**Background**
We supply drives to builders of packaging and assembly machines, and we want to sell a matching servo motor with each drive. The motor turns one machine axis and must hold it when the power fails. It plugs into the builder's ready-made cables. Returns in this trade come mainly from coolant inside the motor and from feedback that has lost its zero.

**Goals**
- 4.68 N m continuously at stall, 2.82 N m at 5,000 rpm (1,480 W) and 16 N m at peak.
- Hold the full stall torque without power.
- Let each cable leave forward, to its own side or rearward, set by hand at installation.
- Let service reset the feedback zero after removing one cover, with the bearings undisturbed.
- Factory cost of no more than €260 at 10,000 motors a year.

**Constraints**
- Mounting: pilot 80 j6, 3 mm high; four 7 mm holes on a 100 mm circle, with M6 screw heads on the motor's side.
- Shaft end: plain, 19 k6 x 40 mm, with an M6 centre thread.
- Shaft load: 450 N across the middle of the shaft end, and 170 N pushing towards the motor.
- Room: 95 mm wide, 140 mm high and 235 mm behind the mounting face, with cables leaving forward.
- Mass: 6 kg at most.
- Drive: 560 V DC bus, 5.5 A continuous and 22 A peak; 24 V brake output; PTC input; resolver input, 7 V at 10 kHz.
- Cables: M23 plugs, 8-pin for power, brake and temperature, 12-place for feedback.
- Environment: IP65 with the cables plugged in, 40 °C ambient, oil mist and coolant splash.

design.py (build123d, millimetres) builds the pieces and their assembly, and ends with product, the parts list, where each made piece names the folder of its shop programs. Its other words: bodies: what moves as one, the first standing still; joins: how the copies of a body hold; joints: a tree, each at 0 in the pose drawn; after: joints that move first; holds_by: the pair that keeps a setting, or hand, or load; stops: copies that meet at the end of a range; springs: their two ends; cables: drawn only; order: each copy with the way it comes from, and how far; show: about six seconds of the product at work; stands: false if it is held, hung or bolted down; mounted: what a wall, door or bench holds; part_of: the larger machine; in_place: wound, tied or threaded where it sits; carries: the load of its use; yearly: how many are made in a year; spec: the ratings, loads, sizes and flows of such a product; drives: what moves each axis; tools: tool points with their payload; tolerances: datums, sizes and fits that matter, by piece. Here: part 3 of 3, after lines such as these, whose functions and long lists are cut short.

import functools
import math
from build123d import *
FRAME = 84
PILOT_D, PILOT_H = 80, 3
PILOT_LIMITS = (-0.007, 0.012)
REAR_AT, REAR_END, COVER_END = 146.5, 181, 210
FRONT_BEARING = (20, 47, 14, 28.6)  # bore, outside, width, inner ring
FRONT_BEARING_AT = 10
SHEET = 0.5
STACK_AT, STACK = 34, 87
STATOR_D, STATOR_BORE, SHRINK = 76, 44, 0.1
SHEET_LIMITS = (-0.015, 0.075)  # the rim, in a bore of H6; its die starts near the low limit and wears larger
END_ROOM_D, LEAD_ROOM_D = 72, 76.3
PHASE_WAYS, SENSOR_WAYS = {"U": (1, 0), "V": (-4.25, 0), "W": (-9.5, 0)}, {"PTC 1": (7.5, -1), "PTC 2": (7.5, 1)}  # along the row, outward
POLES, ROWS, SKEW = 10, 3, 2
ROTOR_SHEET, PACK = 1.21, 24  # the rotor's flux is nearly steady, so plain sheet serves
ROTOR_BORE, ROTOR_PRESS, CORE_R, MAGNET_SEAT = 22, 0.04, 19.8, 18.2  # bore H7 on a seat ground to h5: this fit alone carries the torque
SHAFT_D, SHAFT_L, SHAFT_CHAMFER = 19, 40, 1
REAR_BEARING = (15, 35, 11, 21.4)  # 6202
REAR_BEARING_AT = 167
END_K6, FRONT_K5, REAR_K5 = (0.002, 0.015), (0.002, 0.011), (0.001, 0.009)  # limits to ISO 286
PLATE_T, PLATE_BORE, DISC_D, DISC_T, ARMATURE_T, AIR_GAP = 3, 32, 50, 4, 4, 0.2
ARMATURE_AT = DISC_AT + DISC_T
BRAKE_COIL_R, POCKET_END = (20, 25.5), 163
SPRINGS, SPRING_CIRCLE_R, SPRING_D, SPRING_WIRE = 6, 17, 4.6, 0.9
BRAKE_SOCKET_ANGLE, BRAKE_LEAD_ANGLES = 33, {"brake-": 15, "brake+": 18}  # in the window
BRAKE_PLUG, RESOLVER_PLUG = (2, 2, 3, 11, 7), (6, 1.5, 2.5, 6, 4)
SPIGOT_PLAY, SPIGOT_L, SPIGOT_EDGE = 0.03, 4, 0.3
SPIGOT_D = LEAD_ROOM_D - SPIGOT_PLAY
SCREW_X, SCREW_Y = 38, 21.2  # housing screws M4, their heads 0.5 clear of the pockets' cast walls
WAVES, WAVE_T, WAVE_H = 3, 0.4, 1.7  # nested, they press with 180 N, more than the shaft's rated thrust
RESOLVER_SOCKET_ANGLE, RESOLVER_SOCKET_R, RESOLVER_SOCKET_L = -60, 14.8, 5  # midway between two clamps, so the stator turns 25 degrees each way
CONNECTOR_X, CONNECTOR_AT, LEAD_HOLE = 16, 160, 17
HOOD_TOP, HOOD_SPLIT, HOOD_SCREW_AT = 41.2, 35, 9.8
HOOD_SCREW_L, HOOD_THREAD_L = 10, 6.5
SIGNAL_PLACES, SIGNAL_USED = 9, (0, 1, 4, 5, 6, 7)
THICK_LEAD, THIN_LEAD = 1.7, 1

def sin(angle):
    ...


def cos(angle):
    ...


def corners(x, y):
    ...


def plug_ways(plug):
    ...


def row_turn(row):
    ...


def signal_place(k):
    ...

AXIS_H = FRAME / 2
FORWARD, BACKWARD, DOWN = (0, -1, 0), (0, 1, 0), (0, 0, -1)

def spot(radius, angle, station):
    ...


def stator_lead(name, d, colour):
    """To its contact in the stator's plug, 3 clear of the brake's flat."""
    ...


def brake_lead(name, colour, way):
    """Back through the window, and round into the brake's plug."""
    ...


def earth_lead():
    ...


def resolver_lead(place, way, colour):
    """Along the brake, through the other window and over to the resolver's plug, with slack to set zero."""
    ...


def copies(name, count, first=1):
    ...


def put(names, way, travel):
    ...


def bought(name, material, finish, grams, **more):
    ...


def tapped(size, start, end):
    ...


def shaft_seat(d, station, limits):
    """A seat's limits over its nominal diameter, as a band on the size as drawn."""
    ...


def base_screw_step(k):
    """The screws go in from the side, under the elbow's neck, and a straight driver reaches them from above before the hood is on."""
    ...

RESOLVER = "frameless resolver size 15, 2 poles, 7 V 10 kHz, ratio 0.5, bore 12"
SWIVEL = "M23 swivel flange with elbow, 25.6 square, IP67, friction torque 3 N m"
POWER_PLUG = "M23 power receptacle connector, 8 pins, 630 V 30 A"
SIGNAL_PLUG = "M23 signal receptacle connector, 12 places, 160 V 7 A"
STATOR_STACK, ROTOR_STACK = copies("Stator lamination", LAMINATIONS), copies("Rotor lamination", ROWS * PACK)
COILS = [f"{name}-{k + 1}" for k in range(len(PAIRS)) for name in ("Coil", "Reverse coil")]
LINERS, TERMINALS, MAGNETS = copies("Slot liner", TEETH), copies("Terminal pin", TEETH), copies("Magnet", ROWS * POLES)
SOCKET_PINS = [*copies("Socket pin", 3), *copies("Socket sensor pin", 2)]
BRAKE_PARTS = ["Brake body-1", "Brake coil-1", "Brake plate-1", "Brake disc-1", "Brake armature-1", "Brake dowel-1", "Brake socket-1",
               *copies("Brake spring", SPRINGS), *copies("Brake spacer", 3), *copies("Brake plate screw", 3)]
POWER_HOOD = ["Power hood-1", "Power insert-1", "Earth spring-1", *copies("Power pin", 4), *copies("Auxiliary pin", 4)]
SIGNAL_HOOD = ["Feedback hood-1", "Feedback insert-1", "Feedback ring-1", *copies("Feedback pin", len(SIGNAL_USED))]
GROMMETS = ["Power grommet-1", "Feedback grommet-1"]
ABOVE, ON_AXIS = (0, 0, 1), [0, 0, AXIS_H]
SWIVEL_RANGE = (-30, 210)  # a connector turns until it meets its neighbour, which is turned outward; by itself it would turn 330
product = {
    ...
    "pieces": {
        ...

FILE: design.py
        "Resolver socket": bought(RESOLVER, "PA6-GF30 V0", "white plastic", 0.2),
        "Resolver plug": bought("crimp plug connector, 6 ways, 1.5 mm pitch, keyed, friction lock, 50 V 1 A", "PA6-GF30 V0", "white plastic", 0.2),
        "Resolver nut": {"bought": "ISO4035 M10x1"},
        "Resolver clamp": {"folder": "resolver_clamp", "material": "structural steel S355", "finish": "zinc steel"},
        "Clamp screw": {"bought": "ISO4762 M3x10"},
        "Earth lug": bought("bare crimp ring terminal M3, 0.5-1.5 mm2, for the earth wire", "copper, tinned", "tin", 0.4),
        "Lock washer": bought("spring lock washer M3, DIN 7980, square section, 3.1 x 5.6 x 1", "zinc steel", "zinc steel", 0.1),
        "Earth screw": {"bought": "ISO4762 M3x6"},
        "Cover screw": {"bought": "ISO4762 M3x30", "finish": "blackened steel"},
        "Power grommet": {"folder": "power_grommet", "material": "silicone", "finish": "red silicone"},
        "Feedback grommet": {"folder": "feedback_grommet", "material": "silicone", "finish": "red silicone"},
        "Connector base": bought(SWIVEL, "zinc", "chrome", 16),
        "Connector elbow": bought(SWIVEL, "zinc", "chrome", 34, threads=[tapped(2.5, (0, HOOD_SCREW_AT, HOOD_SPLIT), (0, HOOD_SCREW_AT, HOOD_SPLIT - HOOD_THREAD_L))]),
        "Hood seal": bought(SWIVEL, "rubber FKM", "black rubber", 0.2),
        "Swivel friction sleeve": bought(SWIVEL, "PA6", "black plastic", 0.4),
        "Swivel O-ring": bought(SWIVEL, "rubber FKM", "black rubber", 0.1),
        "Base O-ring": {"bought": "ORING 21x1.2", "material": "rubber FKM"},
        "Base screw": {"bought": "ISO4762 M2.5x6", "finish": "blackened steel"},
        "Power hood": bought(POWER_PLUG, "zinc", "chrome", 54),
        "Power insert": bought(POWER_PLUG, "PA6-GF30 V0", "#b8481c plastic", 6),
        "Earth spring": bought(POWER_PLUG, "phosphor bronze", "tin", 0.1),
        "Power pin": bought(POWER_PLUG, "brass, gold plated", "gold", 0.9),
        "Auxiliary pin": bought(POWER_PLUG, "brass, gold plated", "gold", 0.3),
        "Feedback hood": bought(SIGNAL_PLUG, "zinc", "chrome", 54),
        "Feedback insert": bought(SIGNAL_PLUG, "PBT-GF30 V0", "#d8d2b8 plastic", 6),
        "Feedback ring": bought(SIGNAL_PLUG, "PA6", "#5f8f5a plastic", 1),
        "Feedback pin": bought(SIGNAL_PLUG, "brass, gold plated", "gold", 0.3),
        "Hood screw": {"bought": "ISO7380 M2.5x10", "finish": "zinc steel"},
    },
    "bodies": {
        "frame": ["Housing-1"],
        # The brake disc turns with the rotor, but floats 0.1 along its hub when the brake opens
        "rotor": ["Shaft-1", *ROTOR_STACK, *MAGNETS, "Magnet band-1", *copies("Balance ring", 2), "Front bearing inner ring-1", "Rear bearing inner ring-1", "Bearing circlip-1",
                  "Hub key-1", "Brake hub-1", "Hub circlip-1", "Brake disc-1", "Resolver spacer-1", "Resolver rotor-1", "Resolver nut-1"],
        "armature": ["Brake armature-1"],
        "power elbow": ["Connector elbow-1", "Swivel O-ring-1", "Hood seal-1", *POWER_HOOD, "Hood screw-1"],
        "feedback elbow": ["Connector elbow-2", "Swivel O-ring-2", "Hood seal-2", *SIGNAL_HOOD, "Hood screw-2"],
    },
    "joins": [
        *[[a, b, "glue"] for a, b in zip(STATOR_STACK, STATOR_STACK[1:])],  # self-bonding varnish
        *[[sheet, "Housing-1", "press"] for sheet in STATOR_STACK],  # shrunk in, with the housing at 200 C
        *[[a, b, "glue"] for row in range(ROWS) for a, b in zip(ROTOR_STACK[row * PACK:], ROTOR_STACK[row * PACK + 1:(row + 1) * PACK])],  # bonded to three packs
        *[[sheet, "Shaft-1", "press"] for sheet in (*ROTOR_STACK, *copies("Balance ring", 2))],  # warmed to 200 C, with the shaft at -40 C, and pushed home in one stroke before they grip
        *[[name, "Potting-1", "glue"] for name in (*COILS, *LINERS, "End insulator-1", "Terminal insulator-1", "Thermistor-1", "Connection board-1", "Stator socket-1", "Housing-1")],
        ["End insulator-1", STATOR_STACK[0], "glue"], ["Terminal insulator-1", STATOR_STACK[-1], "glue"],  # by the potting
        *[[name, "Terminal insulator-1", "press"] for name in TERMINALS],
        *[[name, pin, "solder"] for name, pin in zip(COILS, TERMINALS)],
        *[[name, "Connection board-1", "solder"] for name in (*TERMINALS, *SOCKET_PINS, "Thermistor-1")],
        ["Brake plug-1", "Brake socket-1", "press"], ["Resolver plug-1", "Resolver socket-1", "press"],
        *[[name, ROTOR_STACK[k // POLES * PACK + PACK // 2], "glue"] for k, name in enumerate(MAGNETS)],  # each is glued to all sheets of its pack
        *[[name, "Magnet band-1", "glue"] for name in MAGNETS],
        ["Front bearing inner ring-1", "Shaft-1", "press"], ["Rear bearing inner ring-1", "Shaft-1", "press"],
        ["Front bearing outer ring-1", "Housing-1", "glue"],  # retaining compound for 175 C
        ["Shaft seal-1", "Housing-1", "press"],  # its rubber rim and lip are drawn as fitted
        ["Dowel-1", "Housing-1", "press"], ["Rating label-1", "Housing-1", "glue"],
        *[[name, "Rear housing-1", "press"] for name in GROMMETS],
        ["Resolver nut-1", "Shaft-1", "glue"],  # thread locker, as the shaft reverses; 4 N m
        # Thread locker also holds the screws of housing and brake (2.2 N m), cover (0.9), clamps and connectors (0.5)
    ],
    "joints": [
        {"name": "shaft", "type": "hinge", "on": "frame", "moves": "rotor", "at": ON_AXIS, "axis": list(FORWARD), "after": {"brake": AIR_GAP}},
        {"name": "brake", "type": "slide", "on": "frame", "moves": "armature", "at": [0, ARMATURE_AT, AXIS_H], "axis": list(BACKWARD), "range": [0, AIR_GAP]},
        {"name": "power swivel", "type": "hinge", "on": "frame", "moves": "power elbow", "at": [CONNECTOR_X, CONNECTOR_AT, FRAME], "axis": [0, 0, 1], "range": list(SWIVEL_RANGE),
         "after": {"feedback swivel": 90}, "holds_by": ["Swivel friction sleeve-1", "Connector elbow-1"]},
        {"name": "feedback swivel", "type": "hinge", "on": "frame", "moves": "feedback elbow", "at": [-CONNECTOR_X, CONNECTOR_AT, FRAME], "axis": [0, 0, -1], "range": list(SWIVEL_RANGE),
         "after": {"power swivel": 90}, "holds_by": ["Swivel friction sleeve-2", "Connector elbow-2"]},
    ],
    "stops": [
        {"joint": "brake", "at": 0, "between": ["Brake armature-1", "Brake disc-1"]},
        {"joint": "brake", "at": AIR_GAP, "between": ["Brake armature-1", "Brake body-1"]},
    ],
    "springs": [{"copy": f"Brake spring-{k + 1}", "from": ["frame", spot(SPRING_CIRCLE_R, 30 + k * 360 / SPRINGS, POCKET_END)],
                 "to": ["armature", spot(SPRING_CIRCLE_R, 30 + k * 360 / SPRINGS, ARMATURE_AT + ARMATURE_T)]} for k in range(SPRINGS)],
    "drives": [{"joint": "shaft", "by": ["Coil-1", "Magnet-1"], "rated": 2.82, "peak": 16, "speed": 5000 * 6, "brake": True}],
    "tools": [{"on": "Shaft-1", "at": [0, -SHAFT_L / 2, AXIS_H], "payload_kg": 45}],

    # Supply, all from the servo drive in its cabinet, which also holds the fuses and the stop circuit (safe torque off, brake relay):
    #   560 V DC bus, switched to U, V, W: 4.73 A at stall, 19 A peak; 2 mm pins, 0.75 mm2 leads, stator plug and socket, connection board, 12 coils in star
    #   PE: 2 mm pin with its spring to the hood, 0.75 mm2 lead, lug and screw on bare metal of the rear housing
    #   24 V DC, 0.55 A from the drive's brake output: two 1 mm pins, 0.25 mm2 leads, brake plug and socket, coil; without current the brake is shut
    #   The drive's PTC input, 2.5 V, 2 mA: two 1 mm pins, 0.25 mm2 leads, stator plug and socket, connection board, three thermistor beads in series
    #   7 V 10 kHz, 50 mA from the drive's resolver input: six 1 mm pins of the feedback connector, three pairs of 0.14 mm2, resolver plug and socket
    "cables": [
        *[stator_lead(name, THICK_LEAD, colour) for name, colour in zip(PHASE_WAYS, ("blue", "brown", "violet"))], earth_lead(),
        *[stator_lead(name, THIN_LEAD, "yellow") for name in SENSOR_WAYS],
        *[brake_lead(name, colour, way) for name, colour, way in zip(BRAKE_LEAD_ANGLES, ("black", "red"), plug_ways(BRAKE_PLUG))],
        *[resolver_lead(place, way, colour) for place, way, colour in zip(sorted(SIGNAL_USED, key=lambda k: -signal_place(k)[0]), plug_ways(RESOLVER_PLUG), ("red", "black", "yellow", "blue", "white", "grey"))],
    ],
    "order": [
        # The socket is soldered from the board's underside, which later faces the coils
        {"group": "board", "steps": [{"put": ["Connection board-1"]}, put(["Stator socket-1", *SOCKET_PINS], BACKWARD, 10)]},
        {"group": "stator", "steps": [
            {"put": STATOR_STACK[:1]}, *[put(name, BACKWARD, 5) for name in STATOR_STACK[1:]],
            put(LINERS, BACKWARD, 95), put("End insulator-1", FORWARD, 10), put("Terminal insulator-1", BACKWARD, 10), put(TERMINALS, BACKWARD, 10),
            *[{"put": [name], "in_place": "wound"} for name in COILS],
            put("Thermistor-1", BACKWARD, 10), put("@board", BACKWARD, 10)]},
        # The rear end is wired and fitted on the bench, open from both sides, so that no lead and no loose part lies in the closing joint
        {"group": "rear end", "steps": [
            {"put": ["Rear housing-1"]}, put(GROMMETS, ABOVE, 10), put(copies("Base O-ring", 2), ABOVE, 10),
            *[put([f"Connector base-{k}", f"Connector elbow-{k}", f"Swivel friction sleeve-{k}", f"Swivel O-ring-{k}", f"Hood seal-{k}"], ABOVE, 20) for k in (1, 2)],
            *[base_screw_step(k) for k in range(8)],
            # Each hood comes with its leads crimped. Their far ends drop through the swivel, and click into the three plugs
            put(POWER_HOOD, ABOVE, 35), put(SIGNAL_HOOD, ABOVE, 35), put(copies("Hood screw", 2), ABOVE, 15),
            put(["Stator plug-1", *copies("Plug contact", 3), *copies("Plug sensor contact", 2)], FORWARD, 10), put(copies("Plug screw", 2), FORWARD, 15),
            # With the spigot up, the seat centres shim, washers and bearing, and the brake then keeps them in
            put("Bearing O-ring-1", FORWARD, 35), put("Shim-1", FORWARD, 50), *[put(name, FORWARD, 50) for name in copies("Wave washer", WAVES)[::-1]],
            put(["Rear bearing inner ring-1", "Rear bearing outer ring-1"], FORWARD, 50),
            put(BRAKE_PARTS, FORWARD, 50), put(copies("Brake screw", 3), BACKWARD, 45), put("Brake plug-1", BACKWARD, 30),
            put("Earth lug-1", BACKWARD, 25), put("Lock washer-1", BACKWARD, 25), put("Earth screw-1", BACKWARD, 30),
            put("Housing O-ring-1", FORWARD, 20)]},
        *[{"group": f"pack {row + 1}", "steps": [{"put": [ROTOR_STACK[row * PACK]]}, *[put(name, BACKWARD, 5) for name in ROTOR_STACK[row * PACK + 1:(row + 1) * PACK]]]} for row in range(ROWS)],
        {"group": "rotor", "steps": [
            {"put": ["Shaft-1"]}, *[put(name, BACKWARD, 180) for name in ("Balance ring-1", "@pack 1", "@pack 2", "@pack 3", "Balance ring-2")],
            *[put(name, (-cos(a), 0, sin(a)), 10) for name, a in zip(MAGNETS, [row_turn(row) + k * 360 / POLES for row in range(ROWS) for k in range(POLES)])],
            {"put": ["Magnet band-1"], "in_place": "wound"},
            put("Hub key-1", (-1, 0, 0), 10), put("Brake hub-1", BACKWARD, 80), put("Hub circlip-1", BACKWARD, 65),
            # The shaft stands with its drive end on the anvil. The rear end is turned until the disc's teeth find the hub,
            # and a tube through the wall's bore presses the inner ring home as the rear end follows
            put("@rear end", BACKWARD, 90)]},
        {"put": ["Housing-1"]},
        # The mandrel is keyed to the stack's notch and to the housing's dowel hole, and stays in for the potting
        put("@stator", BACKWARD, 130), {"put": ["Potting-1"], "in_place": "poured"},
        put(["Front bearing inner ring-1", "Front bearing outer ring-1"], FORWARD, 30), put("Front shim-1", FORWARD, 15), put("Bore circlip-1", FORWARD, 15),
        # A tube backs the front inner ring and the ram bears on the shaft's tail; a guide on the ribs keeps the rear end square until the dowel takes it
        put("Dowel-1", BACKWARD, 10), put("@rotor", BACKWARD, 195), put("Bearing circlip-1", FORWARD, 55),
        *[{"put": [name], "path": [[0, 12.5, 0], [-20 * math.copysign(1, x), 0, 0]]} for name, (x, _) in zip(copies("Housing screw", 4), corners(SCREW_X, SCREW_Y))],
        # Zero is set with direct current in the winding: roughly by the resolver's rotor before its nut is tight, then by its stator under the clamps
        put("Resolver spacer-1", BACKWARD, 35), put(["Resolver rotor-1", "Resolver stator-1", "Resolver socket-1", *copies("Resolver winding", 2)], BACKWARD, 30),
        put("Resolver nut-1", BACKWARD, 10), put(copies("Resolver clamp", 3), BACKWARD, 15), put(copies("Clamp screw", 3), BACKWARD, 20),
        put("Resolver plug-1", (sin(RESOLVER_SOCKET_ANGLE), 0, cos(RESOLVER_SOCKET_ANGLE)), 10),
        put("Cover gasket-1", BACKWARD, 30), put("Rear cover-1", BACKWARD, 30), put(copies("Cover screw", 4), BACKWARD, 40),
        # A thin sleeve takes the seal's lip over the shoulder
        put("Shaft seal-1", FORWARD, 50), put("Rating label-1", (1, 0, 0), 10),
    ],
    "show": [
        {"move": {"power swivel": 120, "feedback swivel": 120}, "seconds": 1},
        {"move": {"power swivel": 0, "feedback swivel": 0}, "seconds": 1},
        {"move": {"brake": AIR_GAP}, "seconds": 0.2},
        {"move": {"shaft": 1080}, "seconds": 2, "steady": True},
        {"move": {"shaft": 810}, "seconds": 0.8},
        {"move": {"shaft": 900}, "seconds": 0.6},
        {"move": {"brake": 0}, "seconds": 0.2},
    ],
    "tolerances": {
        "Shaft": {"features": [{"at": [(ROTOR_BORE + ROTOR_PRESS) / 2, 0, STACK_AT + STACK / 2], "size": "h5"},
                               shaft_seat(SHAFT_D, -SHAFT_L / 2, END_K6), shaft_seat(FRONT_BEARING[0], FRONT_BEARING_AT + FRONT_BEARING[2] / 2, FRONT_K5),
                               shaft_seat(REAR_BEARING[0], REAR_BEARING_AT + REAR_BEARING[2] / 2, REAR_K5)]},
        "Housing": {"features": [{"at": [STATOR_D / 2, 0, STACK_AT + STACK / 2], "size": "H6"}, {"at": [LEAD_ROOM_D / 2, 0, REAR_AT - SPIGOT_L / 2], "size": "H7"},
                                 {"at": [PILOT_D / 2, 0, -PILOT_H / 2], "size": list(PILOT_LIMITS)}]},
        "Rear housing": {"features": [{"at": [SPIGOT_D / 2, 0, -SPIGOT_L / 2], "size": "h7"}]},
        "Stator lamination": {"features": [{"at": [(STATOR_D + SHRINK) / 2, 0, SHEET / 2], "size": list(SHEET_LIMITS)}]},
    },
    "carries": [{"on": ["Shaft-1"], "newtons": 450}],
    "stands": False,
    "mounted": ["Housing-1"],
    "part_of": "machine axis",
    "spec": {
        # The volts are those of the drive's bus, the watts those at the shaft, and IP65 needs both plugs mated
        "grams": 5000, "size": [FRAME, SHAFT_L + COVER_END, FRAME + HOOD_TOP], "volts": 560, "watts": 1480, "ip": 65,
        "mates": [["Housing-1", "PCD 100"], ["Shaft-1", "M6"]],
        "loads": [{"joint": "shaft", "newton_metres": 16}, {"on": "Shaft-1", "newtons": 170, "way": list(BACKWARD), "at": [0, -SHAFT_L, AXIS_H]}],
    },
}
